**Hand-over after the visit to a cleaning contractor**

The customer cleans shopping centres and station halls, runs its own machines and pays for their repairs. It can't staff its night shifts. It wants a driverless floor scrubber-sweeper with a service station that charges, fills and drains it unattended. We expect to sell 200 sets a year.

**Work**
- Sweep, scrub and pick up the dirty water in one pass: at least 800 mm swept, 450 mm scrubbed, 1,500 m² an hour.
- Carry 52 L of clean water, 52 L of dirty water and 20 kg of litter.
- Run 6 hours on a charge at the ordinary setting, and be charged again within 6 hours.

**Buildings**
- Clear openings of 1,050 mm, and a lift car 1,700 mm deep.
- No higher than 1,250 mm, so people see over it.
- At most 320 kg dry, for the van's tail lift.
- Ramps of 1:12 with full tanks, and sills of 10 mm.
- Indoor floors, often wet with alkaline detergent.

**Station**
- It gets 800 mm of floor along a wall, open at both ends.
- On site: a 230 V, 16 A supply, a 13 mm water hose and a 25 mm waste hose whose pipe may lie above floor level.

**People**
- Night staff must free and change the main brushes without tools. The customer's mechanics do the rest with hand tools.
- A stop button must take the power off every drive.

**Money**
Robot and station together should cost us no more than €15,000 to make, with at most €80,000 of tooling.

We have sheet-metal, welding, machining, printing and coating shops. Regular suppliers do castings, forgings, mouldings, formed plastics, rubber, springs, extrusions and circuit boards.

**Design reasoning**

Positions are in mm from the rear axle, with x toward the tail and z up from the floor.

**What one night asks of the machine**

1. **Speed.** 1,500 m²/h over 450 mm needs 0.93 m/s. I take 1 m/s.
2. **Energy.** I budget a mean draw of 840 W. Six hours take 5.04 kWh, and a 25.6 V, 200 Ah battery holds 5.12 kWh. That leaves nothing for ageing, and the bay between the wheels can't hold enough more, so a second battery of 80 Ah lies over the electronics.
3. **Ramp.** I plan for 307 kg dry, 22 of them for the second battery and what carries it. With both tanks and the hopper full that is 431 kg, and a 1:12 ramp pulls back with 431 × 9.81 × 0.083 = 351 N. Rolling with deck and squeegee down adds an estimated 225 N.

**Order of tools under a short body**

4. **Sweep first, scrub last.** Litter stays dry if it is lifted before the water comes. From the nose: two side brushes, caster, sweep roller, hopper, drive axle, scrub roller, squeegee.
5. **A scrub roller, not discs.** The roller's shroud is 136 long. One 450 mm disc would stretch the 1,488 mm robot to 1,802, too long for the lift. Two 240 mm discs would fit at 1,592 but need a second drive to maintain.
6. **Two driven rear wheels and a caster.** Their speed difference steers. A driven steering wheel of the same 121.5 radius at the caster's place (x −620) would reach some 26 mm into the sweep roller.
7. **Battery low, tanks on the deck.** The battery sits between the wheels. On the deck under the tanks, its 228 mm would raise the top from 1,111 to 1,339. The price is that it lifts out only after the tanks. The second battery, of 18 kg, stands on a shelf screwed across the side plates. The electronics' cover lifts off only after both, but their screws are all in reach once the hood is open.
8. **Lithium iron phosphate.** At about 35 Wh/kg, lead-acid would weigh 205 kg against 63, and the robot 449 kg.

**Getting litter into the drawer**

9. The side brushes (radius 219, at y ±222) span 882 mm and sweep toward a roller of 160 × 380. At 700 rpm its tips run at 5.9 m/s. Rising from the roller's top to the 280 mm sill needs only 1.5 m/s.
10. A 200 W motor with a 4:1 toothed belt gives about 2.4 N m. What heavy litter takes is to be tested.
11. The hopper is a sheet-aluminium bin on ball runners. It slides out to the left and lifts out.

**Keeping the scrub load even**

12. At 450 N and a friction of 0.25, the 55 mm radius needs 6.2 N m. The 500 W geared motor is rated at 6.8. A friction above 0.27 would need a lighter load, so it is to be measured.
13. Two 32-tooth pulleys carry a belt pull of 243 N. Taking the reduction in the belt with a 60-tooth pulley would put its flange 5 mm above the floor. The deck's steel end is at 18.
14. Dead weight alone would need 46 kg on the brush. Instead a self-locking 1,000 N actuator presses through two springs of 3.5 mm wire, together 25.5 N/mm. The deck's own weight gives about 145 N, and the springs raise it to 450. A 3 mm slot lets the deck sink into dips.

**Leaving a dry floor**

15. The squeegee is a curved beam about 820 wide, so it still covers the brush's track in turns. It trails on a pivot with ±20° of swing. Its studs sit in open slots under hand knobs and pull free if a tip snags.
16. Each blade hangs by its middle and turns over, which gives four edges to wear.
17. At a ramp's foot the squeegee, some 470 behind the axle, must rise 470/12 = 39 mm against the body, and at the ramp's top it must drop as much. The slot in its lifting link allows about 50 up and 40 down.

**Structure, skin and tanks**

18. The chassis is welded from laser-cut S235, mostly 5 mm, which takes tapped M5 threads. The plates of the scrub deck and the squeegee are stainless 304.
19. The hood is 1.3 m long. I expect an injection tool that size to break the tooling budget, so it is vacuum-formed ABS. The panels are 1.5 mm sheet.
20. Vacuum of 12 kPa puts 0.530 × 0.455 × 12,000 = 2.9 kN on the waste tank's broad side, and up to 3.4 kN once it is 80 mm taller, as the check below asks. Rotational moulding makes the tank and four tie tubes between those sides in one piece.

**Docking without precision**

21. A hose coupling would need close alignment. Instead, water falls from an arm through a slit membrane in the hood, and the drain spout enters an open mouth 72 wide. Charging pads of 34 mm stand 52 apart. The 18 mm gap is wider than the 16 mm contacts, so no contact can bridge them. The pads set the sideways tolerance, 17 mm.
22. The waste pipe may lie higher, so the station has a lifting pump. A shelf and a hose duct keep water away from the 230 V side.

**Drives against need**

| Drive | Needs | Has |
|---|---|---|
| Wheels, both | 576 N on the ramp | 2 × 40 / 0.1215 = 658 N rated |
| Wheel brakes | 351 N | 988 N |
| Scrub roller | 6.2 N m | 6.8 N m |
| Squeegee lift, taken as 13 kg with hose and dirt | 13 × 9.81 × 165/39 = 540 N, fully raised | 1,000 N |

**Bought in**

Hub motors, caster, brushes, belts, actuators, batteries, drivers, vacuum motor, pumps, valves, sensors, runners and gas struts. The customer can replace each as a unit.

**Making, at 200 a year**

- Plates, panels, hopper and station cabinet: laser and brake. Holes that must line up are reamed after welding.
- Shafts, stubs, hubs and bearing housings: turned from bar.
- Belt guards, scanner brackets and spouts: printed PA12, with no tools.
- Blades, flaps and gaskets: cut from sheet.
- Moulds are needed only for the two tanks, hood, turret and cap.

**Cables and hoses**

Cables run in the 55 mm between side plate and side panel, with loops at each lift. Hoses are 38 for suction, 28 for drain and overflow, and 13 and 8 for clean water. Either stop button opens two contactors in series ahead of all drives.

**Assembly**

1. Weld and coat the chassis; fit actuators, caster, sweep arm and side-brush arm.
2. Fit tunnel, hopper drawer and sweep drive.
3. Fit pump, valves and squeegee links; build the scrub deck on a bench and pin it in.
4. Fit wheels, main battery, electronics, the second battery on its shelf, tanks and hoses; test for leaks. Charge both batteries full before they are joined.
5. Hang panels and hood; slide in both roller brushes and the squeegee.
6. Build the station and dock the robot.

**Service**

Each roller brush sits on two hexagon stubs. Two thumb screws free its end plate, and the brush slides out sideways with the belt left on. The sweep brush leaves by a small door on the right. The scrub brush leaves on the left, with the squeegee swung aside or off.

**Check against the brief**

| Target | Verdict |
|---|---|
| Swept 800, scrubbed 450 | Scrubbed met: 494. The side brushes span 882, but their 8° tilt holds the outermost bristles 30 up. To sweep 800, bristles 13 up must reach the floor; as the arm swings down for that, those at the nose bend 17, which is to be tested, or the tilt must shrink. Water pick-up is to be tested too |
| 1,500 m²/h | 1,780 at 1 m/s without overlap; to be tested on site |
| 52 L clean, 52 L dirty | Missed: the clean tank's overflow leaves about 51 L; the waste tank holds 51 L to the brim and its float shuts earlier. Both tanks must be made taller, by at most 80 mm: 8 for the missing litre and 72 for the depth to which the float valve hangs into the waste tank. The hood and the station's fill arm must rise with them, which leaves at least 59 mm under 1,250; the station's roof, at 1,186, has only 64 to rise. The level at which the float shuts, the hood's new shape and the arm's place under that roof have to be worked out. The model below doesn't have the taller tanks yet, and its release waits for them |
| 20 kg of litter | Met only for litter of 20 / 21 = 0.95 kg/L or more; light litter fills the 21 L below the sill first. Whether that will do is a question to the customer, still unanswered; if not, the hopper must hold more below the sill |
| 6 h run | To be tested: the 200 Ah battery alone would leave under 2% when new and run flat, so nothing for ageing. To last 6 h when worn to 80%, with a tenth to spare for the estimated draw, takes 5,040 × 1.1 / 25.6 / 0.8 = 271 Ah, and the two batteries hold 280. At 450 N and full vacuum they last about 4.9 h when new |
| 6 h charge | The six-hour run takes 5,040 / 25.6 = 197 Ah, so 4 h at 50 A plus taper; both batteries run flat take 280 / 50 = 5.6 h plus taper, which may pass 6 h; to be tested, and the charger enlarged if it does |
| 1,050 opening, 1,700 lift, 1,250 height | Met: 946; 1,512 with the squeegee swung; 1,111, or at most 1,191 with the taller tanks |
| 320 kg dry | To be weighed: 307 planned, which leaves 13 kg for the taller tanks and for errors in the plan |
| 1:12 ramp | Drive force met; wet grip to be tested. At the ramp's top the scrub brush needs 16 mm of drop and lifts off for a short strip. That stays open: the deck needs a longer slot, or the customer must agree to the gap. At its foot the brush must rise 16 mm. The springs have 15 left at 450 N, so the controller turns the load down to 200 N before each ramp on its map, which leaves nearly 25 |
| 10 mm sills | Met for clearance: 14 under the squeegee's wheel brackets at work, 18 under the deck's steel, of which brush wear may take 8. Caster shock to be tested. From a standstill the wheels' peak of 2 × 60 N m lifts 120 / 0.0483 / 9.81 = 253 of the full 431 kg over a sharp edge, so the axle's load and the run-up have to be worked out |
| Alkaline detergent | Stainless plates and rubber serve it; the aluminium bearing housings and pulleys on the scrub deck are to be tested; alkali attacks them bare, so they need a resistant coating or another metal |
| Charged, filled and drained unattended | To be tested; docking must hold 17 mm sideways |
| Station in 800 mm | Met: 724 over the feet; the site hoses bend away into the open end |
| Site supply and hoses | Met for the connections; how high the pump lifts the waste water is to be tested |
| Main brushes without tools | Met; side brushes and blades need a key. Other units unscrew too, but the rollers' bearings are pressed in, so their spares must be complete housings with stubs |
| Stop cuts all drives | Met by the circuit; to be tested |
| Driverless | Not shown: scanners and cameras reach only the computer, not the safety relay. How the robot stops for people must be settled before release |
| €15,000 and €80,000 | Not costed, which the release also waits for; sheet metal, formed and rotomoulded plastics, printed covers and bought drives serve it |

The station tips at an estimated 12°, so its base has holes for two floor anchors.

design.py (build123d, millimetres) builds the pieces and their assembly, and ends with product, the parts list, where each made piece names the folder of its shop programs. Its other words: bodies: what moves as one, the first standing still; joins: how the copies of a body hold; joints: a tree, each at 0 in the pose drawn; stops: copies that meet at the end of a range; loops: pins that close a linkage; couples: gears, screws, belts and cables; followers: pushed along until they touch; rolls: how it runs on the floor; springs: their two ends; cables: drawn only; order: each copy with the way it comes from, and how far; show: about six seconds of the product at work; along: threaded on before the wire is fixed; carries: the load of its use; yearly: how many are made in a year; spec: the ratings, loads, sizes and flows of such a product; drives: what moves each axis; tools: tool points with their payload. Part 1 of 7:

FILE: design.py
"""Floor scrubber-sweeper robot with its service station. x runs from the rear axle to the tail; the left side is -y."""
import functools
import math
from bisect import bisect

from build123d import *


SIDES = (-1, 1)

# Body outline and panels
NOSE_X, TAIL_X, HALF = -957, 346, 320
NOSE_R, CORNER_R, TAIL_R = 400, 60, 30
NOSE_ANGLE, NOSE_FLAT, CORNER_FLAT = 22.5, 126, 4
PANEL_T, PANEL_GAP, BUSH_PLAY = 1.5, 1, 0.4
PANEL_Y = HALF - PANEL_T
FRONT_SEAM_X, REAR_SEAM_X = -609, 186
HOOD_SEAM = [(-740, 478, 240), (-466, 692, 260)]
NOSE_SEAM_Z, SIDE_SEAM_Z, HOOD_GAP = HOOD_SEAM[0][1], HOOD_SEAM[1][1], 2
NOSE_HEM_Z, STEP_HEM_Z, SIDE_HEM_Z, ARCH_HEM_Z, TAIL_HEM_Z = 150, 139, 72, 119, 196
NOSE_SCREWS = [(-631, 213), (-631, 502)]
SIDE_SCREWS = [(-587, 213), (-587, 502), (-403, 143), (-403, 529), (-135, 143), (-135, 529), (160, 246), (160, 529)]
TAIL_SCREWS = [(212, 246), (212, 529)]
SCREW_SLOT, DOOR_SCREWS = (20, 6.5), [p for p in SIDE_SCREWS if p[1] < NOSE_HEM_Z]  # all but the two screws beside the door lie in slots
BRUSH_DOOR_X, BRUSH_DOOR_TOP, BRUSH_DOOR_SCREWS = (-560, -356), 216, [(-505, 202), (-385, 202)]  # on the right
OVER_GUARD_Z = 266  # on the right the screws behind the wheel clear the lifted belt guard
RIGHT_SCREWS, RIGHT_TAIL_SCREWS = ([(x, max(z, OVER_GUARD_Z) if x > 0 else z) for x, z in points if (x, z) != DOOR_SCREWS[0]] for points in (SIDE_SCREWS, TAIL_SCREWS))
GRIP_X, GRIP_DEPTH = (-835, -745), 24  # notch under the hood's rim on the right
DOOR_X, DOOR_TOP, DOOR_GAP = (-388, -149), 363, 2
PULL_AT, PULL_SIZE = (-269, 221), (84, 34)
LATCH_TRAVEL, LATCH_CATCH, BOLT_SIZE, BOLT_BEVEL, BOLT_DEPTH, BOLT_SEAT, BOLT_SET = 10, 7, 10, 40, 14, 20, 28
HOPPER_SENSOR_AT, SENSOR_D, SENSOR_L, SENSOR_GAP = (-370, 300), 18, 70, 2
HATCH_X, HATCH_Z = (-368, -214), (540, 634)
LAMP_Z, LAMP_H, LAMP_FROM, LAMP_TO_X = 398, 20, 11, -790
LAMP_CABLE = (LAMP_TO_X - 15, LAMP_Z)
NOSE_LIDAR_Z, NOSE_PLATE_SCREWS, NOSE_LIDAR_HOLES = 421, [(-30, 345), (30, 345)], [(-24, 0), (0, 24), (24, 0)]
LOCK_D, LOCK_INSET, LOCK_GRIP = 18, 30, 5
REAR_LIDAR, REAR_LIDAR_Z, REAR_LIDAR_R = (313, 393), (553, 592), 33
REAR_LIDAR_SCREWS = [(287, 561), (287, 584)]
SIDE_CAMERA_AT, SIDE_CAMERA_LEAN = (240, 606), 27
SIDE_STOP_AT, RESET_AT, RELEASE_AT = (100, 640), (148, 640), (124, 590)

# Hood: heights of the crown at these y, one row for each x
HOOD_WALL, HOOD_EDGE_R, HOOD_FLUSH_Z = 4.2, 9, 640  # the mean wall; as formed it thins toward the deep corners
HOOD_DRAFT = 1
HOOD_Y = (0, 140, 180, 215, 250, 285, 320, 340)
HOOD_ROWS = [(-975, 489, 489, 489, 489, 488, 486, 478, 470), (-957, 534, 534, 534, 533, 531, 526, 512, 500),
             (-927, 609, 608, 606, 603, 598, 588, 566, 548), (-903, 669, 668, 664, 659, 652, 640, 608, 580),
             (-876, 735, 733, 724, 708, 699, 686, 644, 612), (-850, 777, 775, 768, 745, 730, 712, 664, 630),
             (-810, 808, 806, 802, 782, 758, 732, 688, 658), (-740, 840, 838, 835, 819, 791, 761, 724, 701),
             (-660, 866, 865, 862, 849, 821, 790, 756, 736), (-560, 893, 892, 889, 877, 850, 819, 787, 768),
             (-460, 916, 915, 912, 900, 873, 842, 811, 793), (-360, 935, 934, 930, 918, 891, 860, 829, 811),
             (-260, 946, 946, 942, 930, 903, 872, 841, 823), (-130, 946, 946, 944, 934, 909, 880, 851, 834),
             (0, 946, 946, 944, 935, 912, 885, 859, 844), (120, 946, 946, 944, 936, 914, 889, 864, 850),
             (370, 946, 946, 944, 936, 914, 889, 865, 851)]
CROWN_Z = HOOD_ROWS[-1][1]
WINDOW_X, WINDOW_D, WINDOW_RIM, EYE_Z, EYE_D = -912, 86, 6, 512, 16
FILL_X, FILL_D = 294, 56
HOOD_STOP_AT = (160, 885)
HINGE_Y, HINGE_L, HINGE_HOLES, HINGE_AT = 190, 80, (-28, 28), (TAIL_X + 5, SIDE_SEAM_Z - 1)
HINGE_REACH, HOOD_OPEN = 20, 45
STRUT_FOOT, STRUT_HEAD, STRUT_Y = (-100, 450), (90, 750), 286
REST_X, REST_Y, REST_Z, HOOD_MAGNET_H = -936, 95, 486, 6
LOCATOR_Y, LOCATOR_D = 68, 10
CAMERA_PAD, CAMERA_PAD_Y, CAMERA_EAR_T = (24, 12), 62, 4
HOOD_RESTS, LOCATORS = ([(REST_X, s * y) for s in SIDES] for y in (REST_Y, LOCATOR_Y))

# Turret
TURRET_X, TURRET_HALF, TURRET_R, TURRET_TAPER, TURRET_RAKE = (-262, 260), 128, 76, 15, 26
TURRET_Z, TURRET_WALL, TURRET_KNEE_X = (CROWN_Z + 0.2, 1040), 3.5, 76
CAP_Z, CAP_TOP, CAP_WALL, CAP_END_X = TURRET_Z[1] + 2, 1091, 3.8, 26
DOME_X, DOME_R = -158, 20
HAND_HOLES, HAND_HOLE_D, TURRET_HOLE_D, SCREEN_PEG = [(DOME_X, 0), (160, 0)], 78, 60, (60, 0)  # to the antenna's and the screen's nuts and plugs

# Chassis
PLATE_T, TAPPED_T, SHEET_T, THIN_T = 5, 4, 3, 2  # 5 is tapped M5 and 4 is tapped M4; thinner sheet gets clinch nuts
CLINCH_HOLE = {4: 5.4, 5: 6.4}
FRAME_Y = 258
FRAME_OUT = FRAME_Y + PLATE_T
FRAME_X, FRAME_TOP = (-913, TAIL_X - PANEL_T - PLATE_T), 560
DECK_Z = 400
DECK_TOP = DECK_Z + PLATE_T
TRAY_X, TRAY_Z = (-140, 118), 150
TUBE, TUBE_WALL, CROSS_TUBES_X = 40, 3, (-690, -590)
BAY_X, BAY_Z = (-347, -147), (74, 364)
BATTERY_X, BATTERY_SIZE, BATTERY_FEET = -11, (234, 410, 228), [(x, y) for x in (-104, 104) for y in (-218, 218)]
SECOND_X, SECOND_Z, SECOND_SIZE = -690, FRAME_TOP + PLATE_T + SHEET_T, (150, 400, 150)  # the second battery's shelf lies high enough for its bends to clear the side plates' edges
SECOND_FEET, SECOND_POLES, SECOND_SCREWS = [(x, y) for x in (-50, 50) for y in (-212, 212)], [(50, -60), (50, 60)], [(-745, 548), (-660, 548)]
LOOM_WINDOW = ((-560, -420), (430, 502))
DECK_PORTS, TRAY_PORTS = [(-884, -170), (-884, 170), (-520, -218), (-522, 72)], [(59, -236), (59, 236)]

# Wheels and caster
WHEEL_R, WHEEL_W, WHEEL_Y, RIM_R = 121.5, 58, 299, 109
COVER_R, COVER_SCREW_R = 106, 93
AXLE_D, AXLE_FLATS = 25, 22
CLAMP_SIZE, CLAMP_Y, CLAMP_BOLTS = (76, 44, 28), 234, [(x, y) for x in (-26, 26) for y in (-11, 11)]
CASTER_X, CASTER_R, CASTER_TRAIL, CASTER_H, TOWER_T, TOWER_HALF = -620, 40, 25, 108, 8, 75
CASTER_HOLES = [(x, y) for x in (-38, 38) for y in (-30, 30)]

# Pivots and actuators
SHAFT_D, BOSS_D, BOSS_L, BUSH_D, PIN_D = 16, 28, 27, 18, 8
PLAY, CLIP_SEAT, CLIP_T, SHIM_T, POST_D = 0.05, 12, 1.3, 1, 14
ARM_PIVOT, DECK_PIVOT = (-640, 180), (-90, 100)
EYE_W, BRACKET_H, BRACKET_T, BRACKET_HOLES, BRACKET_FLOAT = 20, 28, 5.5, (-16, 16), 13
SHORT_ACTUATOR, LONG_ACTUATOR = (155, 50), (160, 75)  # length drawn in, stroke
TOP_PIN_Z = DECK_Z - BRACKET_H
PRESS = {"side brush": 5, "sweep": 5, "squeegee": 12.5, "deck": 18}  # stroke past touching the floor: it sets the pin amid its slot, or loads the deck's springs

# Side brushes
BRUSH_X, BRUSH_Y, BRUSH_R, BRUSH_TILT = -785, 222, 219, 8
BRUSH_H, DISC_R, DISC_T, SHOULDER_R, SHOULDER_H = 80, 104, 16, 84, 36
HUB_Z, HUB_SCREW_R, HUB_SET_Z = BRUSH_H + DISC_T, 26, 17
CHANNEL_Z, CHANNEL_HALF, GEARBOX_HOLE, BRUSH_LIFT = 126, 58, 33, 6.5

# Sweep roller, tunnel and hopper
SWEEP_AT, SWEEP_R, SWEEP_L = (-450, 80), 80, 380
SWEEP_ARM_Y, SWEEP_TUBE_AT, SWEEP_MOTOR_AT, SWEEP_LIFT = 200, (-515, 290), (-614, 273.5), 11.5
SHELF_AT = (-545, 231, 148)
DRIVE_SIDE, BRUSH_ROOM = {"Sweep": -1, "Scrub": 1}, {"Sweep": 4, "Scrub": 2}  # each brush pulls out on the other side
IDLER_SCREWS = {"Sweep": [(-499, 165), (-401, 165)], "Scrub": [(146, 105), (250, 105)]}
IDLER_PINS, IDLER_PIN_D = {"Sweep": [(-531, 125), (-450, 172)], "Scrub": [(139, 27), (257, 27)]}, 6
TUNNEL_Y, TUNNEL_FRONT, TUNNEL_REAR, SILL_Z, MOUTH_PLAY = 192, -540, -349, 280, 1
TUNNEL_LINE = [(TUNNEL_FRONT, 62), (TUNNEL_FRONT, 190), (-470, 310), (-385, DECK_Z), (TUNNEL_REAR, DECK_Z)]
TUNNEL_SCREWS = [(-364, y) for y in (-165, -55, 55, 165)]
FLAP_SCREWS_Y, FLAP_SCREW_Z, SKIRT_SCREWS = (-165, -55, 55, 165), 82, [(-530, 57), (-508, 57)]
HOPPER_X, HOPPER_Y, HOPPER_Z = (-342.5, -151.5), (-296, 300), (BAY_Z[0] + SHEET_T, 360)  # 30 L
HOPPER_WAIST, HOPPER_STEP_Z, SEAL_W, SEAL_T = 16.5, (126, 146), 18, 7
RUNNER_Y, RUNNER_Z, RUNNER_T, RUNNER_H, RUNNER_TRAVEL = (-314, 296), 99, 12.7, 45, 636
RUNNER_SCREWS_Y, PAN_SCREWS_Y, PAN_LIP = (-295, -228, 228, 280), (-250, 0, 250), 16
FILTER_AT, FILTER_SIZE = (-280, 0), (136, 370, 50)
FILTER_SCREWS = [(x, y) for x in (-45, 45) for y in (-210, 210)]
HEX_AF, JOURNAL_D, HOUSING_PILOT, HOUSING_SCREW_R, STUB_REACH = 19, 15, 40, 25.5, 60
MOTOR_SIZE, MOTOR_HOLE, MOTOR_SHAFT_D, SWEEP_MOTOR_L, SCRUB_MOTOR_L, GEARBOX_L = 80, 31.5, 10, 90, 118, 60
# The scrub motor has its own 3:1 gear, so both its pulleys are alike and small, and the guard stays above the deck's steel end. 6.2 N m pull 245 N on 32 teeth of a belt that is good for 500
BELT_PITCH, BELT_W, MOTOR_TEETH, SWEEP_TEETH, SCRUB_TEETH = 5, {"Sweep": 15, "Scrub": 25}, 15, 60, 32  # HTD 5M
BELT_SET, TALL_PILLAR, SWEEP_POSTS, BELT_GUARD_R = 2, 55, [(-502, 122), (-484, 138)], 33
HUB_OUTWARD, BELT_GUARD_BEVEL = {"Sweep": False, "Scrub": True}, 14  # the scrub pulleys' hubs face out, which leaves room to bevel the guard for the swung squeegee
COVER_GAP = {"Sweep": 42, "Scrub": TALL_PILLAR}

# Scrub deck
SCRUB_AT, SCRUB_R, SCRUB_L = (198, 55), 55, 494
SHROUD_X, SHROUD_Y, SHROUD_TOP = (130, 266), 249, 118
SCRUB_MOTOR_AT, DECK_ARM_Y, DECK_LUG_Y, DECK_LIFT = (198, 162.5), 160, 179, 11.8
FEEDS, FEED_L, TROUGH_Z = [(148, -170), (148, 100)], 30, 99
DECK_PIN_AT, DECK_TOP_PIN_X, DECK_FLOAT, DECK_SLOT = (182, -90), 165, 25, 3
# A slot and two lightly preloaded springs lie between actuator and deck: in the slot the deck rides on its weight, and the springs set the brush load from 200 to 450 N
SPRING_WIRE, SPRING_D, SPRING_COILS, SPRING_FREE, SPRING_L = 3.5, 28, 7, 64, 62
SPRING_Y, SEAT_H, SEAT_SPIGOT, GUIDE_D, GUIDE_L, YOKE_BUSH_D = 41, 10, 10, 10, 60, 16
YOKE_T, YOKE_HALF, YOKE_LUG_R, YOKE_Z = 6, 17, 11, SHROUD_TOP + SEAT_H + SPRING_L
APRON_SCREWS_Y, APRON_SCREW_Z = (-220, -110, 0, 110, 220), 52
GUARD_POSTS, COVER_POSTS = [(142, 40), (254, 40)], [(156, 105), (208, 105)]  # the belt guard's rear pillar stands between the belt's runs

# Squeegee
BEAM_X, BEAM_R, BEAM_ANGLE, BEAM_Z, BEAM_T, BEAM_GAP = 462, 580, 44, 55, 5, 22
BEAM_CENTRE, BEAM_FLAT, BLADE_T = BEAM_X - BEAM_R, 11, 3
BLADE_H, BEAM_EDGE_Z, BAND_H, BAND_ANGLES = BEAM_Z - 1, 20, 30, (-42, -21, 0, 21, 42)
BAND_Z, TIP_STUD_Z = BLADE_H / 2, 37  # the blades hang by their middles and turn over, so each has four edges to wear
GUIDE_AT, GUIDE_R, GUIDE_H = (262, 426), 47, 22
KINGPIN_X, SWING, STOP_REACH, STOP_D, TONGUE_SIZE = 305, 20, 75, 16, (80, 30, 10)
DRAW_Z, CARRIER_Z, CARRIER_SIZE = BEAM_Z + BEAM_T, 88.5, (36, 47, 170)
LINK_L, LINK_DROP, LINK_Z, LINK_GAP, LINK_TIE_AT, LINK_TIE_D, ROD_END_W = 168, 10.5, 226, 50, (110, 0), 16, 12
LINK_PIN, LINK_FLOAT, LINK_SLOT = 50, 28, -106  # the lifting pin's place, and its slot's length and angle: the beam floats 40 down and 50 up, and the foot of a 1:12 ramp takes 39
LINK_SPAN = CARRIER_SIZE[1] + 1.6
LINK_LUG_SPAN = CARRIER_SIZE[1] - 0.8  # over both welded lugs; it leaves the pitch rod's pin room for their scatter and coat
LINK_X = KINGPIN_X - LINK_L * math.cos(math.radians(LINK_DROP))
SQUEEGEE_TOP_PIN_X, BLADE_PRESS, SUPPORT_R, SUPPORT_W = 265, 4, 25, 16  # on its wheels the beam bends the blades by 4; they are drawn straight
SUPPORT_AT, SUPPORT_LEG, SUPPORT_SEAT_Z, SUPPORT_STUD_IN, SUPPORT_STUD_L = (362, 84, SUPPORT_R + BLADE_PRESS), 30, 78, 8, 35  # two nuts set each wheel 5 up or down
KNOB_Y, SUCTION_D, ELBOW_TAIL, ELBOW_TURN, HOSE_ARCH_D = 110, 38, 35, 120, 96
KNOBS = [(BEAM_CENTRE + math.sqrt(BEAM_R ** 2 - KNOB_Y ** 2), s * KNOB_Y) for s in SIDES]

# Tanks and tail
TANK_X, TANK_Y, TANK_SIZE, TANK_R = 65, 129, (530, 252, 455), 25
CLEAN_WALL, WASTE_WALL = 5, 7
TIES, TIE_D, TIE_EDGE_R = [(x, z) for x in (-54, 54) for z in (-72, 72)], (44, 32), 12  # moulded tubes tie the broad sides against the water and 12 kPa of vacuum
OVERFLOW_PORT, OVERFLOW_GAP, LEVEL_D, STRAP_TAKE_UP = (245, -130), 15, 20, 5
TANK_TOP, STRAP_X, STRAP_DEPTH, STRAP_SCREW_Z = DECK_TOP + TANK_SIZE[2], (-125, 125), 6, 535
MANHOLE_D, LID_D, LID_T, LID_SCREW_R, GASKET_T, GASKET_GAP = 140, 190, 8, 84, 5, 3.5
FILL_PORT, OUTLET_PORT, DRAIN_PORT, SUCTION_PORT, LEVEL_X = (272, -55), (240, -200), (275, 70), (275, 175), -140
LINE_FILTER_Z, LINE_FILTER_OUT, LINE_FILTER_EARS = DECK_Z - TALL_PILLAR, (32, -15), [(s * 21, -s * 21) for s in SIDES]
DOCK_Z, CONTACTS_Y, DRAIN_Y, DOCK_HALF, DOCK_PLATE_HALF = 226, (-96, -44), DRAIN_PORT[1], 113, 126
PAD_D, CONTACT_D = 34, 16  # a contact is narrower than the gap between the pads, and finds its pad from 17 aside
PAD_STUD_L, PAD_BUSH, LUG_T, LUG_REACH, LUG_L = 51, (25, 20), 2.5, 17, 20  # an insulating bush carries each stud through the steel, and its lug lies between two nuts
DOCK_SCREWS, VALVE_SCREWS = [(-118, DOCK_Z - 18), (-118, DOCK_Z + 18), (8, DOCK_Z)], [(DRAIN_Y - 28, DOCK_Z), (DRAIN_Y + 28, DOCK_Z)]
VACUUM_AT, VACUUM_FEET_R, MUFFLER_Y = (-462, 150), 84, 78
ISOLATOR_AT, CHARGE_SOCKET_AT, SWITCH_SCREWS = (-325, 592), (-255, 592), [(-350, 530), (-232, 530)]

# Electronics, with length, width and height of each unit
BOX_X, BOX_HALF, BOX_Z, BOX_H = (-856, -548), 245, DECK_TOP + 8, 100
BOX_FEET, BOX_SCREWS = [(x, y) for x in (-815, -625) for y in (-232, 232)], [(x, y) for x in (-845, -559) for y in (-200, 200)]
BOX_WINDOW = ((-228, 228), (48, 88))
BOARD_SIZE, BOARD_HOLES, BOARD_AT = (160, 100, 1.6), [(x, y) for x in (-75, 75) for y in (-45, 45)], (-775, -135)
PLUGS = {"supply": (58, -42), "CAN": (56, 42), "inputs": (33, 42), **{f"lift {k + 1}": (-54 + 27 * k, -42) for k in range(4)}, **{f"output {k + 1}": (-60 + 14 * k, 42) for k in range(6)}}
EAR_T = 5.5
UNITS = {"Navigation computer": (150, 110, 52), "Wheel driver": (140, 80, 36), "Brush driver": (84, 54, 30), "Scrub driver": (104, 64, 34), "Converter": (70, 44, 26), "Safety relay": (100, 45, 50),
         "Ethernet switch": (70, 28, 45), "Inertial unit": (36, 26, 18), "Contactor": (50, 50, 62), "Precharge resistor": (50, 22, 16), "Main fuse": (230, 110, 30), "Solution pump": (120, 56, 56),
         "Water valve": (60, 36, 52), "Charge diode": (50, 36, 28), "Charger": (300, 180, 90), "Earth leakage breaker": (82, 36, 70)}
BOX_UNITS = [("Navigation computer", -770, 120, 90), ("Wheel driver", -628, -140, 90), ("Converter", -775, -10, 0), ("Safety relay", -697, -150, 90),
             ("Ethernet switch", -703, -30, 90), ("Inertial unit", -699, 70, 90), *[("Brush driver", -628, -15 + 62 * k, 0) for k in range(3)], ("Scrub driver", -634, 178, 0)]
DECK_UNITS = [("Contactor", -395, -140, 90), ("Contactor", -395, -50, 90), ("Precharge resistor", -395, 35, 90), ("Main fuse", -485, -79, 90)]
STRIPS, POLE_HALF, COIL_PLUG = {"Safety relay": 90, "Wheel driver": 100, "Brush driver": 64, "Scrub driver": 84}, 14, (0, 17)  # lengths of terminal strips; the contactors' terminals
WAYS, WAY_PITCH, STUD_H = ("pads", "socket", "control", "release", "wheels", "board", "vacuum", "brushes", "scrub"), 24, 10  # the fuse block has a stud for every core
BLOCK_STUDS = {**{way + pole: (WAY_PITCH * (k + half) - 102, v) for k, way in enumerate(WAYS) for pole, half, v in (("+", 0, 42), ("-", 0.5, 20))}, "battery-": (-102, -13),
               **{feed: (WAY_PITCH * k - 102, -45) for k, feed in ((0, "battery+"), (1, "to isolator"), (2, "from isolator"), (3, "to contactors"), (6, "second+"), (7, "second-"), (8, "from contactors"))}}
TAIL_UNITS = [("Solution pump", -165, 345, 0), ("Water valve", -185, 275, 0), ("Charge diode", -95, 285, 0)]

# Station
STATION_X, STATION_HALF, STATION_Z, STATION_R, BACK_R = (615, 910), 260, (55, 1153), 30, 10
BACK_HALF, BACK_SCREWS = 225, [(y, z) for y in (-212, 212) for z in (100, 435, 770, 1105)]
ROOF_LIP, ROOF_H = 17, 33
FEET = [(x, y) for x in (655, 870) for y in (-320, 320)]
FILL_ARM_Z, FILL_ARM_D, FILL_ARM_TIP, SPOUT_SCREWS_X, SPOUT_LUG_X = 1075, 65, 148, (222, 256), 205
STATION_DOOR_X, STATION_DOOR_Z, STATION_HINGES_Z = (657, 878), (442, 1028), (560, 910)
STATION_LOCK_AT = (STATION_DOOR_X[0] + LOCK_INSET + 10, 666)
START_AT, RED_BUTTON_AT, PILOTS = (758, 1097), (735, 303), [(800 + 19 * k, 1090) for k in range(4)]
START_BEZEL = (44, 1.5)
INLET_AT, OUTLET_AT, MAINS_AT = (742, 98), (830, 104), (150, 480)
HEAD_X, HEAD_Z, SUMP_X, SUMP_Z = 380, (196, 256), 548, (148, 194)
HEAD_SCREWS, DOUBLER_SCREWS = [(y, z) for y in (-95, 20) for z in (208, 242)], [(y, z) for y in (-DOCK_HALF, DOCK_HALF) for z in (137, 268)]
CABINET_PORTS, ROOF_CABLE_AT = [(0, FILL_ARM_Z), (sum(CONTACTS_Y) / 2, DOCK_Z)], (0, STATION_Z[1] - 5)
# The sump's spout is level with its floor: 25 L/min stand 21 deep in it, 23 under the rim, and it takes 75 L/min before the sump spills
SUMP_SPOUT, SUMP_SPOUT_L = (100, 40), 78
SUMP_PORT, SUMP_BACK_X, SUMP_STUDS = (55, SUMP_Z[0] + SUMP_SPOUT[1] / 2), STATION_X[0] - SHEET_T, [(y, sum(SUMP_Z) / 2) for y in (-85, -12)]
BASKET_X, BASKET_HALF, BASKET_H, BASKET_SLIDE = (676, 756), 60, 70, 18  # the strainer slides back from under the spout, and lifts out
WET_BAY, WET_COVER = ((660, 885), (105, 385)), ((648, 897), (75, 415))  # on the right
WET_COVER_SCREWS = [(x, z) for x in (680, 865) for z in (90, 400)]
CHUTE_MOUTH, CHUTE_Z, CHUTE_FALL, CHUTE_DROP_X = (72, 42), 202, 1.8, SUMP_X + 8  # the spout enters from 25 aside
FILL_HOSE, WASTE_HOSE, SPOUT_SHIFT, SPOUT_HOLE_D, SPOUT_TAIL_Z = 13, 25, 10, 40, -12
SHELF_Z, DUCT_HALF, DUCT_DEPTH, SHELF_PORTS = 420, 42, 62, [(660, sum(CONTACTS_Y) / 2), (790, -10)]  # water below and in the duct, 230 V above
PUMP_X, PUMP_Y, PUMP_H, PUMP_SCREWS, PUMP_MOTOR_AT = (670, 880), (-110, 195), 85, [(655, -20), (893, -20)], (825, 0)
RADIO_AT, CABINET_EARTH_AT, BACK_EARTH_AT, DOOR_EARTH_AT = (758, 1060), (840, 580), (-170, 520), (835, 735)
TARGET_Z, TARGET_SIZE = 498, (300, 106)
STATION_UNITS = [("Charger", 0, 880, 0), ("Earth leakage breaker", -130, 660, 90), ("Water valve", -100, 260, 90)]
STATION_BOARD_AT = (40, 650)

X, Y, Z = Vector(1, 0, 0), Vector(0, 1, 0), Vector(0, 0, 1)
CUT, KEEP = Mode.SUBTRACT, Mode.INTERSECT


# ================================================================ sketches and features

def sin(degrees):
    return math.sin(math.radians(degrees))


def cos(degrees):
    return math.cos(math.radians(degrees))


def tan(degrees):
    return math.tan(math.radians(degrees))


def polar(r, degrees, centre=(0, 0)):
    return centre[0] + r * cos(degrees), centre[1] + r * sin(degrees)


def ring(r, count, first=0, centre=(0, 0)):
    return [polar(r, first + 360 * k / count, centre) for k in range(count)]


def square(half, centre=(0, 0)):
    return [(centre[0] + u, centre[1] + v) for u in (-half, half) for v in (-half, half)]


def about(half, middle=0):
    return middle - half, middle + half


def spot(axis, point, w):
    """A sketch point at w along the axis: x takes (y, z), y takes (x, z) and z takes (x, y)."""
    u, v = point[:2]
    return Vector({"x": (w, u, v), "y": (u, w, v), "z": (u, v, w)}[axis])


def outline(axis, points, w):
    """A closed sketch; a third number rounds that corner."""
    corners, runs = [spot(axis, p, w) for p in points], []
    for k, p in enumerate(corners):
        a, b = (corners[k - 1] - p).normalized(), (corners[(k + 1) % len(corners)] - p).normalized()
        r, half = (*points[k], 0)[2], a.get_angle(b) / 2
        runs.append([p + a * (r / tan(half)), p + (a + b).normalized() * (r / sin(half) - r), p + b * (r / tan(half))] if r else [p])
    arcs = [Edge.make_three_point_arc(*run) for run in runs if len(run) == 3]
    return Face(Wire(arcs + [Edge.make_line(a[-1], b[0]) for a, b in zip(runs, runs[1:] + runs[:1]) if (a[-1] - b[0]).length > 1e-6]))


def rect(u, v, r=0):
    return [(u[0], v[0], r), (u[1], v[0], r), (u[1], v[1], r), (u[0], v[1], r)]


def centred(size, at=(0, 0), r=0):
    return rect(about(size[0] / 2, at[0]), about(size[1] / 2, at[1]), r)


def mirrored(points):
    return points + [(u, -v, *r) for u, v, *r in reversed(points)]


def beside(points, t):
    """The line that runs t to the left of an open one, with its corner radii."""
    p = [Vector(q[:2]) for q in points]
    left = [Z.cross((b - a).normalized()) for a, b in zip(p, p[1:])]
    moved = []
    for q, given, a, b in zip(p, points, left[:1] + left, left + left[-1:]):
        at, r = q + (a + b) * (t / (1 + a.dot(b))), (*given, 0)[2]
        moved.append((at.X, at.Y, r and r - math.copysign(1, a.cross(b).Z) * t))
    return moved


def bent(points, t, r=None):
    """The section of a bent sheet that lies to the left of the line, with the inner radius r where a corner gives none."""
    p = [Vector(q[:2]) for q in points]
    line = [points[0], *((*q[:2], q[2] if len(q) > 2 else (r or t) + t * ((b - a).cross(c - b).Z > 0)) for q, a, b, c in zip(points[1:], p, p[1:], p[2:])), points[-1]]
    return line + beside(line, t)[::-1]


def wrapped(*circles):
    """The outline round circles (u, v, r), given counter-clockwise."""
    normals = [math.degrees(math.atan2(b[1] - a[1], b[0] - a[0]) - math.acos((a[2] - b[2]) / math.dist(a[:2], b[:2]))) for a, b in zip(circles, circles[1:] + circles[:1])]
    points = []
    for (u, v, r), before, after in zip(circles, normals[-1:] + normals, normals):
        turn = (after - before) % 360
        parts = math.ceil(turn / 150)
        points += [(*polar(r / cos(turn / parts / 2), before + turn * (k + 0.5) / parts, (u, v)), r) for k in range(parts)]
    return points


def pad(axis, points, span, mode=Mode.ADD):
    extrude(outline(axis, points, span[0]), abs(span[1] - span[0]), dir=spot(axis, (0, 0), span[1] - span[0]).normalized(), mode=mode)


def block(x, y, z, mode=Mode.ADD):
    pad("z", rect(x, y), z, mode)


def rounds(axis, d, points, span, mode=Mode.ADD):
    with Locations(*[Plane(spot(axis, p, sum(span) / 2), z_dir=spot(axis, (0, 0), 1)) for p in points]):
        Cylinder(d / 2, abs(span[1] - span[0]), mode=mode)


def barrel(d, span, mode=Mode.ADD, axis="z"):
    rounds(axis, d, [(0, 0)], span, mode)


def holes(axis, d, points, span=(-1300, 1300)):
    rounds(axis, d, points, span, CUT)


def slots(axis, d, points, half, angle=0, span=(-1300, 1300)):
    """Slots whose ends lie half to each side of the points."""
    for p in points:
        pad(axis, wrapped(*[(*polar(s * half, angle, p), d / 2) for s in SIDES]), span, CUT)


def screw_slots(points, span=(-1300, 1300)):
    length, width = SCREW_SLOT
    slots("y", width, [p for p in points if p not in DOOR_SCREWS], (length - width) / 2, span=span)


def spun(profile, mode=Mode.ADD):
    """A body of revolution about z from (radius, z) points."""
    revolve(outline("y", profile, 0), Axis.Z, mode=mode)


def dome(r, z, way=1):
    with Locations(Plane((0, 0, z), z_dir=Z * way)):
        Sphere(r, arc_size1=0, align=(Align.CENTER, Align.CENTER, Align.MIN))


def place(at, z=Z, x=None):
    return Plane(Vector(at), x_dir=x, z_dir=z).location


def swung(point, pivot, degrees):
    """An (x, z) point after a counter-clockwise turn about the pivot."""
    u, v = point[0] - pivot[0], point[1] - pivot[1]
    return pivot[0] + u * cos(degrees) - v * sin(degrees), pivot[1] + u * sin(degrees) + v * cos(degrees)


def ear_holes(name):
    return [(s * (UNITS[name][0] / 2 + 7), 0) for s in SIDES]


def unit_holes(units):
    return [swung((u + a, v + b), (u, v), angle) for name, u, v, angle in units for a, b in ear_holes(name)]


# ================================================================ hood, turret and panels

def nose_line(to_x, start=0):
    """The body's outline from the middle of the nose, or from so many degrees into its bow, round the right corner."""
    bow, corner = NOSE_R * tan((NOSE_ANGLE - start) / 2), CORNER_R * tan(45 - NOSE_ANGLE / 2)
    first = Vector(NOSE_X + NOSE_R * (1 - cos(start)), NOSE_FLAT + NOSE_R * sin(start))
    knee = first + Vector(sin(start), cos(start)) * bow
    tip = knee + Vector(sin(NOSE_ANGLE), cos(NOSE_ANGLE)) * ((HALF - knee.Y) / cos(NOSE_ANGLE))
    lead = first - Vector(sin(start), cos(start)) * CORNER_FLAT
    assert (tip - knee).length > bow + corner + PANEL_T
    return [(lead.X, lead.Y)] * bool(start) + [(knee.X, knee.Y, NOSE_R), (tip.X, tip.Y, CORNER_R), (to_x, HALF)]


def body_plan(inset):
    half = beside([(NOSE_X, 0), *nose_line(0)[:-1], (TAIL_X, HALF, TAIL_R), (TAIL_X, 0)], -inset)
    return mirrored(half[1:-1])


def eased(xs, vs, x):
    """The value at x on a smooth curve through the given ones that never overshoots them."""
    rates = [(v - u) / (b - a) for a, b, u, v in zip(xs, xs[1:], vs, vs[1:])]
    slopes = [rates[0], *(2 * p * q / (p + q) if p * q > 0 else 0 for p, q in zip(rates, rates[1:])), rates[-1]]
    k = max(0, min(bisect(xs, x) - 1, len(rates) - 1))
    h = xs[k + 1] - xs[k]
    t = (x - xs[k]) / h
    return (1 + 2 * t) * (1 - t) ** 2 * vs[k] + t * (1 - t) ** 2 * h * slopes[k] + t * t * (3 - 2 * t) * vs[k + 1] + t * t * (t - 1) * h * slopes[k + 1]


def hood_z(x, y):
    xs, *columns = zip(*HOOD_ROWS)
    return eased(HOOD_Y, [eased(xs, column, x) for column in columns], abs(y))


def hood_normal(x, y):
    return Vector(hood_z(x - 4, y) - hood_z(x + 4, y), hood_z(x, y - 4) - hood_z(x, y + 4), 8).normalized()


def hood_lean(z):
    return (z - HOOD_FLUSH_Z) * tan(HOOD_DRAFT)


def on_hood_tail(y, z):
    return place((TAIL_X - hood_lean(z), y, z), (cos(HOOD_DRAFT), 0, sin(HOOD_DRAFT)), Y)


WINDOW_PLACE = place((WINDOW_X, 0, hood_z(WINDOW_X, 0)), hood_normal(WINDOW_X, 0), Y)
EYE_PLACE = place((NOSE_X + hood_lean(EYE_Z), 0, EYE_Z), (-cos(HOOD_DRAFT), 0, sin(HOOD_DRAFT)), Y)
HOOD_HINGE_SCREWS = [on_hood_tail(s * HINGE_Y + u, HINGE_AT[1] + HINGE_REACH) for s in SIDES for u in HINGE_HOLES]


@functools.cache
def hood_body(wall):
    """The hood's outer body, or the room inside its wall."""
    first, last = HOOD_ROWS[0][0], HOOD_ROWS[-1][0]
    xs = [first + (last - first) * (0.3 * s + 0.7 * s * s) for s in (k / 35 for k in range(36))]
    ys = [HOOD_Y[-1] * k / 12 for k in range(-12, 13)]
    ribs = [Wire([Edge.make_spline([Vector(x, y, hood_z(x, y)) - hood_normal(x, y) * wall for y in ys], parameters=ys)]) for x in xs]
    foot = NOSE_SEAM_Z - 8 - wall
    with BuildPart() as body:
        extrude(outline("z", body_plan(wall + hood_lean(foot)), foot), 520, dir=Z, taper=HOOD_DRAFT)
        extrude(Shell.make_loft(ribs).faces()[0], 600, dir=-Z, mode=KEEP)
        fillet(max(body.faces(), key=lambda f: f.area).edges(), HOOD_EDGE_R - wall)
    return body.part


def seam_line(drop=0):
    return beside([(NOSE_X - 50, NOSE_SEAM_Z), *HOOD_SEAM, (TAIL_X + 50, SIDE_SEAM_Z)], -drop)


def make_hood():
    with BuildPart() as hood:
        add(hood_body(0))
        add(hood_body(HOOD_WALL), mode=CUT)
        pad("y", seam_line() + [(TAIL_X + 50, DECK_Z), (NOSE_X - 50, DECK_Z)], about(400), CUT)
        for at, d in [(WINDOW_PLACE, WINDOW_D), (EYE_PLACE, EYE_D), (on_hood_tail(*HOOD_STOP_AT), 22), *((at, 5.5) for at in HOOD_HINGE_SCREWS)]:
            with Locations(at):
                Cylinder(d / 2, 16, mode=CUT)
        holes("z", FILL_D, [(FILL_X, 0)], about(10, CROWN_Z))
        holes("z", HAND_HOLE_D, HAND_HOLES, about(10, CROWN_Z))
    return hood.part


def turret_plan(z, wall=0):
    rise = z - TURRET_Z[0]
    side, front = (rise * tan(lean) + wall / cos(lean) for lean in (TURRET_TAPER, TURRET_RAKE))
    return mirrored([(TURRET_X[0] + front, TURRET_HALF - side, TURRET_R - side), (TURRET_X[1] + 150, TURRET_HALF - side)])


def tapered(foot, side_view, wall, edge_r):
    """A length of the turret's taper under a side view, with rounded edges; with a wall, the room inside."""
    with BuildPart() as body:
        loft([outline("z", turret_plan(z, wall), z) for z in (foot, CAP_TOP + 5)], ruled=True)
        line = beside(side_view, -wall)
        pad("y", line + [(line[0][0], line[-1][1])], about(200), KEEP)
        fillet([e for e in body.edges() if (e @ 0.5).Z > foot + 1 and Vector.get_angle(*[f.normal_at(e @ 0.5) for f in body.faces() if e in f.edges()]) > 20], edge_r - wall)
    return body.part


TURRET_SLOPE = math.degrees(math.atan2(TURRET_Z[1] - TURRET_Z[0], TURRET_X[1] - TURRET_KNEE_X))
SCREEN_PLACE = place(spot("y", polar(122, -TURRET_SLOPE, (TURRET_KNEE_X, TURRET_Z[1])), 0), (sin(TURRET_SLOPE), 0, cos(TURRET_SLOPE)), Y)
SCREEN_HOLES = [(SCREEN_PLACE, 22.5), (SCREEN_PLACE * Pos(*SCREEN_PEG), 6.5)]


@functools.cache
def turret_body(wall):
    slope_end = polar(40, -TURRET_SLOPE, (TURRET_X[1], TURRET_Z[0]))
    return tapered(TURRET_Z[0] - 7 - wall / 4, [(TURRET_X[0] - 20, TURRET_Z[1]), (TURRET_KNEE_X, TURRET_Z[1], 180), slope_end], wall, 6)


@functools.cache
def cap_body(wall):
    return tapered(CAP_Z - 7 - wall / 4, [(TURRET_X[0] - 20, CAP_TOP), (DOME_X + 45, CAP_TOP, 300), (CAP_END_X - 16, CAP_TOP - 15, 20), (CAP_END_X + 10, CAP_Z - 20)], wall, 8)


def make_turret():
    with BuildPart() as turret:
        add(turret_body(0))
        add(turret_body(TURRET_WALL), mode=CUT)
        split(bisect_by=Plane.XY.offset(TURRET_Z[0]))
        holes("z", TURRET_HOLE_D, [(DOME_X, 0)], about(10, TURRET_Z[1]))
        for at, d in SCREEN_HOLES:
            with Locations(at):
                Cylinder(d / 2, 16, mode=CUT)
    return turret.part


def make_turret_cap():
    with BuildPart() as cap:
        add(cap_body(0))
        add(cap_body(CAP_WALL), mode=CUT)
        split(bisect_by=Plane.XY.offset(CAP_Z))
        holes("z", 16, [(DOME_X, 0)])
    return cap.part


def make_turret_gasket():
    with BuildPart() as gasket:
        for inset, mode in ((0.5, Mode.ADD), (14, CUT)):
            front = turret_plan(CAP_Z, inset)[0]
            pad("z", mirrored([front, (CAP_END_X - inset, front[1], 4)]), (0, CAP_Z - TURRET_Z[1]), mode)
    return gasket.part


def trim_to_seam():
    pad("y", seam_line(HOOD_GAP) + [(TAIL_X + 50, CROWN_Z), (NOSE_X - 50, CROWN_Z)], about(400), CUT)


def make_nose_panel():
    half = nose_line(FRONT_SEAM_X - PANEL_GAP / 2)
    with BuildPart() as panel:
        pad("z", bent(mirrored(half[::-1]), PANEL_T), (STEP_HEM_Z, SIDE_SEAM_Z))
        trim_to_seam()
        pad("y", [(NOSE_X - 5, NOSE_HEM_Z), (-729, NOSE_HEM_Z), (-694, STEP_HEM_Z), (-694, 0), (NOSE_X - 5, 0)], about(400), CUT)
        screw_slots(NOSE_SCREWS)
        pad("y", rect(GRIP_X, about(GRIP_DEPTH, NOSE_SEAM_Z), 12), about(10, HALF), CUT)
        holes("x", 58, [(0, NOSE_LIDAR_Z)])
        holes("x", 5.5, NOSE_PLATE_SCREWS)
        holes("y", 10, [LAMP_CABLE])
    return panel.part


def make_light_bar():
    with BuildPart() as bar:
        line = nose_line(LAMP_TO_X, LAMP_FROM)
        pad("z", bent(line, 4), about(LAMP_H / 2))
        fillet([e for e in bar.edges() if abs(e.length - 4) < 0.001 and e.center().X > LAMP_TO_X - 1], LAMP_H / 2 - 1)
        fillet([e for e in bar.edges() if abs(e.length - 4) < 0.001 and abs(e.center().Z) > LAMP_H / 2 - 0.1 and math.dist(tuple(e.center())[:2], line[0]) < 2.1], CORNER_FLAT - 0.5)
    return bar.part


def hinge_gap(middle):
    return centred((96, 7), middle)


HATCH_HINGE_AT = (sum(HATCH_X) / 2, HATCH_Z[0] - 1)
HATCH_LOCK_AT = (sum(HATCH_X) / 2, HATCH_Z[1] - LOCK_INSET)
CAMERA_SCREWS = [polar(s * 45, 90 + SIDE_CAMERA_LEAN, SIDE_CAMERA_AT) for s in SIDES]


def side_panel(left):
    front, rear, arch = FRONT_SEAM_X + PANEL_GAP / 2, REAR_SEAM_X - PANEL_GAP / 2, WHEEL_R + 6.5
    with BuildPart() as panel:
        pad("y", [(front, STEP_HEM_Z), (-560, STEP_HEM_Z, 3), (-560, SIDE_HEM_Z, 3), (0, SIDE_HEM_Z), (0, ARCH_HEM_Z), (rear, ARCH_HEM_Z, 3), (rear, SIDE_SEAM_Z), (front, SIDE_SEAM_Z)], (0, PANEL_T))
        trim_to_seam()
        holes("y", 2 * arch, [(0, WHEEL_R)])
        screw_slots(SIDE_SCREWS if left else RIGHT_SCREWS)
        holes("y", SCREW_SLOT[1], DOOR_SCREWS)
        if left:
            pad("y", rect((DOOR_X[0] - DOOR_GAP, DOOR_X[1] + DOOR_GAP), (0, DOOR_TOP + DOOR_GAP), 4), about(5), CUT)
            pad("y", rect((HATCH_X[0] - DOOR_GAP, HATCH_X[1] + DOOR_GAP), (HATCH_Z[0] - DOOR_GAP, HATCH_Z[1] + DOOR_GAP), 5), about(5), CUT)
            pad("y", hinge_gap(HATCH_HINGE_AT), about(5), CUT)
        else:
            holes("y", 22 + BUSH_PLAY, [SIDE_STOP_AT, RESET_AT, RELEASE_AT])
            pad("y", rect((BRUSH_DOOR_X[0] - DOOR_GAP, BRUSH_DOOR_X[1] + DOOR_GAP), (0, BRUSH_DOOR_TOP + DOOR_GAP), 5), about(5), CUT)
    return panel.part


def make_left_panel():
    return side_panel(True)


def make_right_panel():
    return side_panel(False)


def make_brush_door():
    with BuildPart() as door:
        pad("y", rect(BRUSH_DOOR_X, (SIDE_HEM_Z, BRUSH_DOOR_TOP), 3), (0, PANEL_T))
        holes("y", SCREW_SLOT[1], BRUSH_DOOR_SCREWS)
    return door.part


def dock_holes(screws):
    """What passes through the tail: contacts, drain spout, suction hose and the dock plate's screws."""
    holes("x", HOSE_ARCH_D, [(SUCTION_PORT[1], TAIL_HEM_Z)])
    holes("x", 26, [(y, DOCK_Z) for y in CONTACTS_Y])
    holes("x", 24, [(DRAIN_Y, DOCK_Z)])
    holes("x", 5.5, VALVE_SCREWS)
    holes("x", screws, DOCK_SCREWS)


TAIL_HINGE_SCREWS = [(s * HINGE_Y + u, HINGE_AT[1] - HINGE_REACH) for s in SIDES for u in HINGE_HOLES]
REAR_LIDAR_CABLE = (303, sum(REAR_LIDAR_Z) / 2)


def make_tail_panel():
    with BuildPart() as panel:
        pad("z", bent(mirrored([(REAR_SEAM_X + PANEL_GAP / 2, -HALF), (TAIL_X, -HALF, TAIL_R)]), PANEL_T), (TAIL_HEM_Z, SIDE_SEAM_Z - HOOD_GAP))
        screw_slots(TAIL_SCREWS, about(10, -HALF))
        screw_slots(RIGHT_TAIL_SCREWS, about(10, HALF))
        holes("y", 4.5, REAR_LIDAR_SCREWS + CAMERA_SCREWS)
        holes("y", 12, [REAR_LIDAR_CABLE, SIDE_CAMERA_AT])
        holes("x", 5.5, TAIL_HINGE_SCREWS)
        dock_holes(5.5)
    return panel.part


def make_hatch():
    with BuildPart() as hatch:
        pad("y", rect(HATCH_X, HATCH_Z, 3), (0, PANEL_T))
        pad("y", hinge_gap(HATCH_HINGE_AT), about(5), CUT)
        holes("y", LOCK_D + BUSH_PLAY, [HATCH_LOCK_AT])
    return hatch.part


def make_hopper_door():
    with BuildPart() as door:
        pad("y", rect(DOOR_X, (SIDE_HEM_Z, DOOR_TOP), 2), (0, PANEL_T))
        pad("y", centred((PULL_SIZE[0] - 8, PULL_SIZE[1] - 8), PULL_AT, 2), about(5), CUT)
    return door.part


LATCH_POCKET, BOLT_WAY = (PULL_SIZE[0] - 12, PULL_SIZE[1] - 12), (BOLT_DEPTH - HALF, PULL_AT[1])
KEEPER_X = BAY_X[1] + 0.5
BOLT_L = KEEPER_X + LATCH_CATCH - PULL_AT[0] - BOLT_SEAT


def make_latch_body():  # the pull and, behind the door, the guide of its bolt
    (width, height), (length, across) = PULL_SIZE, LATCH_POCKET
    with BuildPart() as body:
        pad("z", centred(PULL_SIZE, r=3), (0, 2))
        pad("z", centred((94, 8), r=3), (0, 2))
        pad("z", centred((width - 8, height - 8), r=2), (-22, 0))
        for s in SIDES:
            pad("x", [(s * (height / 2 - v), z - PANEL_T) for v, z in ((5, -0.05), (3.5, -0.05), (4, -5), (5, -5))], about(8))
        pad("z", centred(LATCH_POCKET), (-20.5, 0), CUT)
        pad("z", centred((length - 4, across - 4), r=2), (0, 2), CUT)
        pad("x", centred((BOLT_SIZE + 0.4,) * 2, (0, -BOLT_DEPTH)), (0, width), CUT)
        slots("y", 6, [(BOLT_SET - LATCH_TRAVEL / 2, -BOLT_DEPTH)], LATCH_TRAVEL / 2, span=(0, height))
    return body.part

def make_latch_slide():  # the fingers push its cup forward against the spring and pull the hopper out by it
    length, across = LATCH_POCKET
    with BuildPart() as slide:
        block((LATCH_TRAVEL - length / 2, length / 2), about(across / 2 - 0.1), (-20.4, -0.1))
        pad("z", rect((LATCH_TRAVEL + 3 - length / 2, BOLT_SEAT - 3), about(across / 2 - 2), 2), (-18, 0), CUT)
        pad("x", centred((BOLT_SIZE + 0.1,) * 2, (0, -BOLT_DEPTH)), (BOLT_SEAT, length), CUT)
        holes("y", 5, [(BOLT_SET, -BOLT_DEPTH)], (0, across))
    return slide.part


def make_latch_bolt():  # its bevel rides over the keeper as the hopper is pushed in
    half = BOLT_SIZE / 2
    with BuildPart() as bolt:
        pad("z", [(0, -half), (BOLT_L, -half), (BOLT_L - BOLT_SIZE * tan(BOLT_BEVEL), half), (0, half)], about(half))
    return bolt.part


def make_latch_keeper():
    y, z = BOLT_WAY
    with BuildPart() as keeper:
        pad("x", [(-FRAME_OUT, z - 24), (-FRAME_OUT, z + 24), (0.3 - PANEL_Y, z + 14, 3), (0.3 - PANEL_Y, z - 14, 3)], (0, PLATE_T))
        pad("x", rect((y - BOLT_SIZE / 2 - 0.5, y + BOLT_SIZE), about(BOLT_SIZE / 2 + 3, z), 1), about(10), CUT)
    return keeper.part


def door_leaf(moving, skin, length=94):
    """Half of a hinge whose leaves lie behind the panels; the knuckle stands 3 in front of them."""
    way, third = (1 if moving else -1), length / 6
    with BuildPart() as leaf:
        block((way * 2.5, way * 18), about(length / 2), (-5 - skin, -3 - skin))
        for span in [about(third - 0.2)] if moving else [(-length / 2, -third), (third, length / 2)]:
            barrel(6, span, axis="y")
            block(about(1.5), span, (-5 - skin, 0))
            block((0, way * 3), span, (-5 - skin, -3 - skin))
        barrel(3.1 if moving else 3, about(length / 2), CUT if moving else Mode.ADD, "y")
    return leaf.part


def lock_body(skin):
    with BuildPart() as lock:
        spun([(5.05, 2), (10.5, 2), (11, 0), (LOCK_D / 2, 0), (LOCK_D / 2, -skin - LOCK_GRIP), (5.05, -skin - LOCK_GRIP)])
    return lock.part


def lock_handle(size, skin, keyed=False):
    with BuildPart() as handle:
        pad("z", centred(size, r=3), (2.2, 8))
        barrel(10, (-skin - LOCK_GRIP - 0.2, 3))
        pad("z", centred((7, 7)), (-skin - LOCK_GRIP - 2.1, 0))
        holes("z", 4, [(0, 0)], (-12, 2))
        if keyed:
            pad("z", centred((2, 8)), (3.5, 8), CUT)
    return handle.part


def lock_cam(reach):
    with BuildPart() as cam:
        pad("z", rect((-10, reach + 10), about(9), 5), (-THIN_T, 0))
        pad("z", centred((7.2, 7.2)), about(5), CUT)
    return cam.part


def make_door_stop():
    with BuildPart() as stop:
        pad("z", centred((16, 30), r=3), (0, LOCK_GRIP))
    return stop.part


def hood_leaf(moving):
    """Half of the hood's hinge: x along the pin, the moving leaf toward +y."""
    way, third = (1 if moving else -1), HINGE_L / 6
    face = TAIL_X - HINGE_AT[0]
    with BuildPart() as leaf:
        lean = tan(HOOD_DRAFT) * moving
        seat = [(way * v, face - moving * hood_lean(HINGE_AT[1]) - lean * v) for v in (5.5, 32)]
        pad("x", seat + [(v, w + 3) for v, w in seat[::-1]], about(HINGE_L / 2))
        for span in [about(third - 0.2)] if moving else [(-HINGE_L / 2, -third), (third, HINGE_L / 2)]:
            barrel(9, span, axis="x")
            pad("x", [(0, 0), (0, -4), (way * 6, seat[0][1] + 0.3), (way * 6, seat[0][1] + 2.8)], span)
        barrel(5.1 if moving else 5, about(HINGE_L / 2), CUT if moving else Mode.ADD, "x")
        holes("z", 5.5, [(u, way * HINGE_REACH) for u in HINGE_HOLES])
    return leaf.part


def make_hinge_backing():
    with BuildPart() as backing:
        pad("z", centred((HINGE_L + 20, 28), r=4), (-PLATE_T, 0))
        holes("z", 5, [(u, 0) for u in HINGE_HOLES])
    return backing.part


STRUT_PAD_D, STRUT_PAD_L = 60, HALF - HOOD_WALL - hood_lean(STRUT_HEAD[1]) - STRUT_Y - 10.1


def make_strut_pad():
    with BuildPart() as boss:
        barrel(STRUT_PAD_D, (-STRUT_PAD_L - 2, 0))
        pad("x", [(v, v * tan(HOOD_DRAFT) - STRUT_PAD_L) for v in (-40, 40)] + [(40, -40), (-40, -40)], about(50), CUT)
        holes("z", 6, [(0, 0)], (-15, 0))
    return boss.part


def make_hood_rest():  # its fork sets the hood's nose sideways
    wall = lambda z: NOSE_X + HOOD_WALL + 0.1 + hood_lean(z) - REST_X
    with BuildPart() as rest:
        pad("y", bent([(wall(REST_Z + 34), 34), (wall(REST_Z), 0), (14, 0)], SHEET_T), about(REST_Y - LOCATOR_Y + 12))
        slots("z", LOCATOR_D + 0.6, [(10, 0)], 12, span=about(5))
    return rest.part


def make_hood_locator():
    with BuildPart() as pin:
        spun([(0, -6.5), (2, -6.5), (2, 0), (LOCATOR_D / 2, 0), (LOCATOR_D / 2, HOOD_MAGNET_H + SHEET_T), (1.5, HOOD_MAGNET_H + 13), (0, HOOD_MAGNET_H + 13)])
    return pin.part


def make_hood_magnet():
    with BuildPart() as magnet:
        spun([(0, -6.5), (2, -6.5), (2, 0), (11, 0), (11, HOOD_MAGNET_H, 1), (0, HOOD_MAGNET_H)])
    return magnet.part


STRUT_L = math.dist(STRUT_FOOT, STRUT_HEAD)
STRUT_STROKE = math.dist(STRUT_FOOT, swung(STRUT_HEAD, HINGE_AT, -HOOD_OPEN)) - STRUT_L


def make_strut_tube():
    with BuildPart() as tube:
        barrel(18, about(9.8), axis="y")
        barrel(10, (6, 20))
        spun([(0, 16), (9, 16, 2), (9, 70 + STRUT_STROKE, 2), (4.1, 70 + STRUT_STROKE), (4.1, 50 + STRUT_STROKE), (7.1, 50 + STRUT_STROKE), (7.1, 24), (0, 24)])
        holes("y", 8.1, [(0, 0)])
    return tube.part


def make_strut_rod():
    with BuildPart() as rod:
        barrel(18, about(9.8), axis="y")
        barrel(8, (6, STRUT_L - 40))
        barrel(14, (STRUT_L - 50, STRUT_L - 40))
        holes("y", 8.1, [(0, 0)])
    return rod.part


def lidar_bracket(side):
    x, y = REAR_LIDAR
    low, high = REAR_LIDAR_Z
    flip = lambda points: [(u, side * v, *r) for u, v, *r in points]
    with BuildPart() as bracket:
        pad("z", flip([(x - REAR_LIDAR_R, HALF - 14), (x + REAR_LIDAR_R, HALF - 14), (x + REAR_LIDAR_R, y + REAR_LIDAR_R, REAR_LIDAR_R), (x - REAR_LIDAR_R, y + REAR_LIDAR_R, REAR_LIDAR_R)]), REAR_LIDAR_Z)
        pad("z", flip(rect((0, TAIL_X), (0, HALF), TAIL_R)), REAR_LIDAR_Z, CUT)
        holes("z", 58, [(x, side * y)], (low, high - 7))
        pad("y", rect((x - 18, x + 26), (low + 4, high - 7), 3), (side * (HALF - 20), side * y), CUT)
        holes("y", 3.4, REAR_LIDAR_SCREWS, (side * HALF, side * (HALF + 15)))
        holes("z", 4.5, [(x + s * 16, side * y) for s in SIDES])
        holes("z", 9, [(x + s * 16, side * y) for s in SIDES], (high - 3, high))
    return bracket.part


def make_left_lidar_bracket():
    return lidar_bracket(-1)


def make_right_lidar_bracket():
    return lidar_bracket(1)


def make_rear_lidar():
    with BuildPart() as lidar:
        barrel(57, (0, 32))
        dome(27, 32)
        holes("z", 4, [(s * 16, 0) for s in SIDES], (0, 8))
    return lidar.part
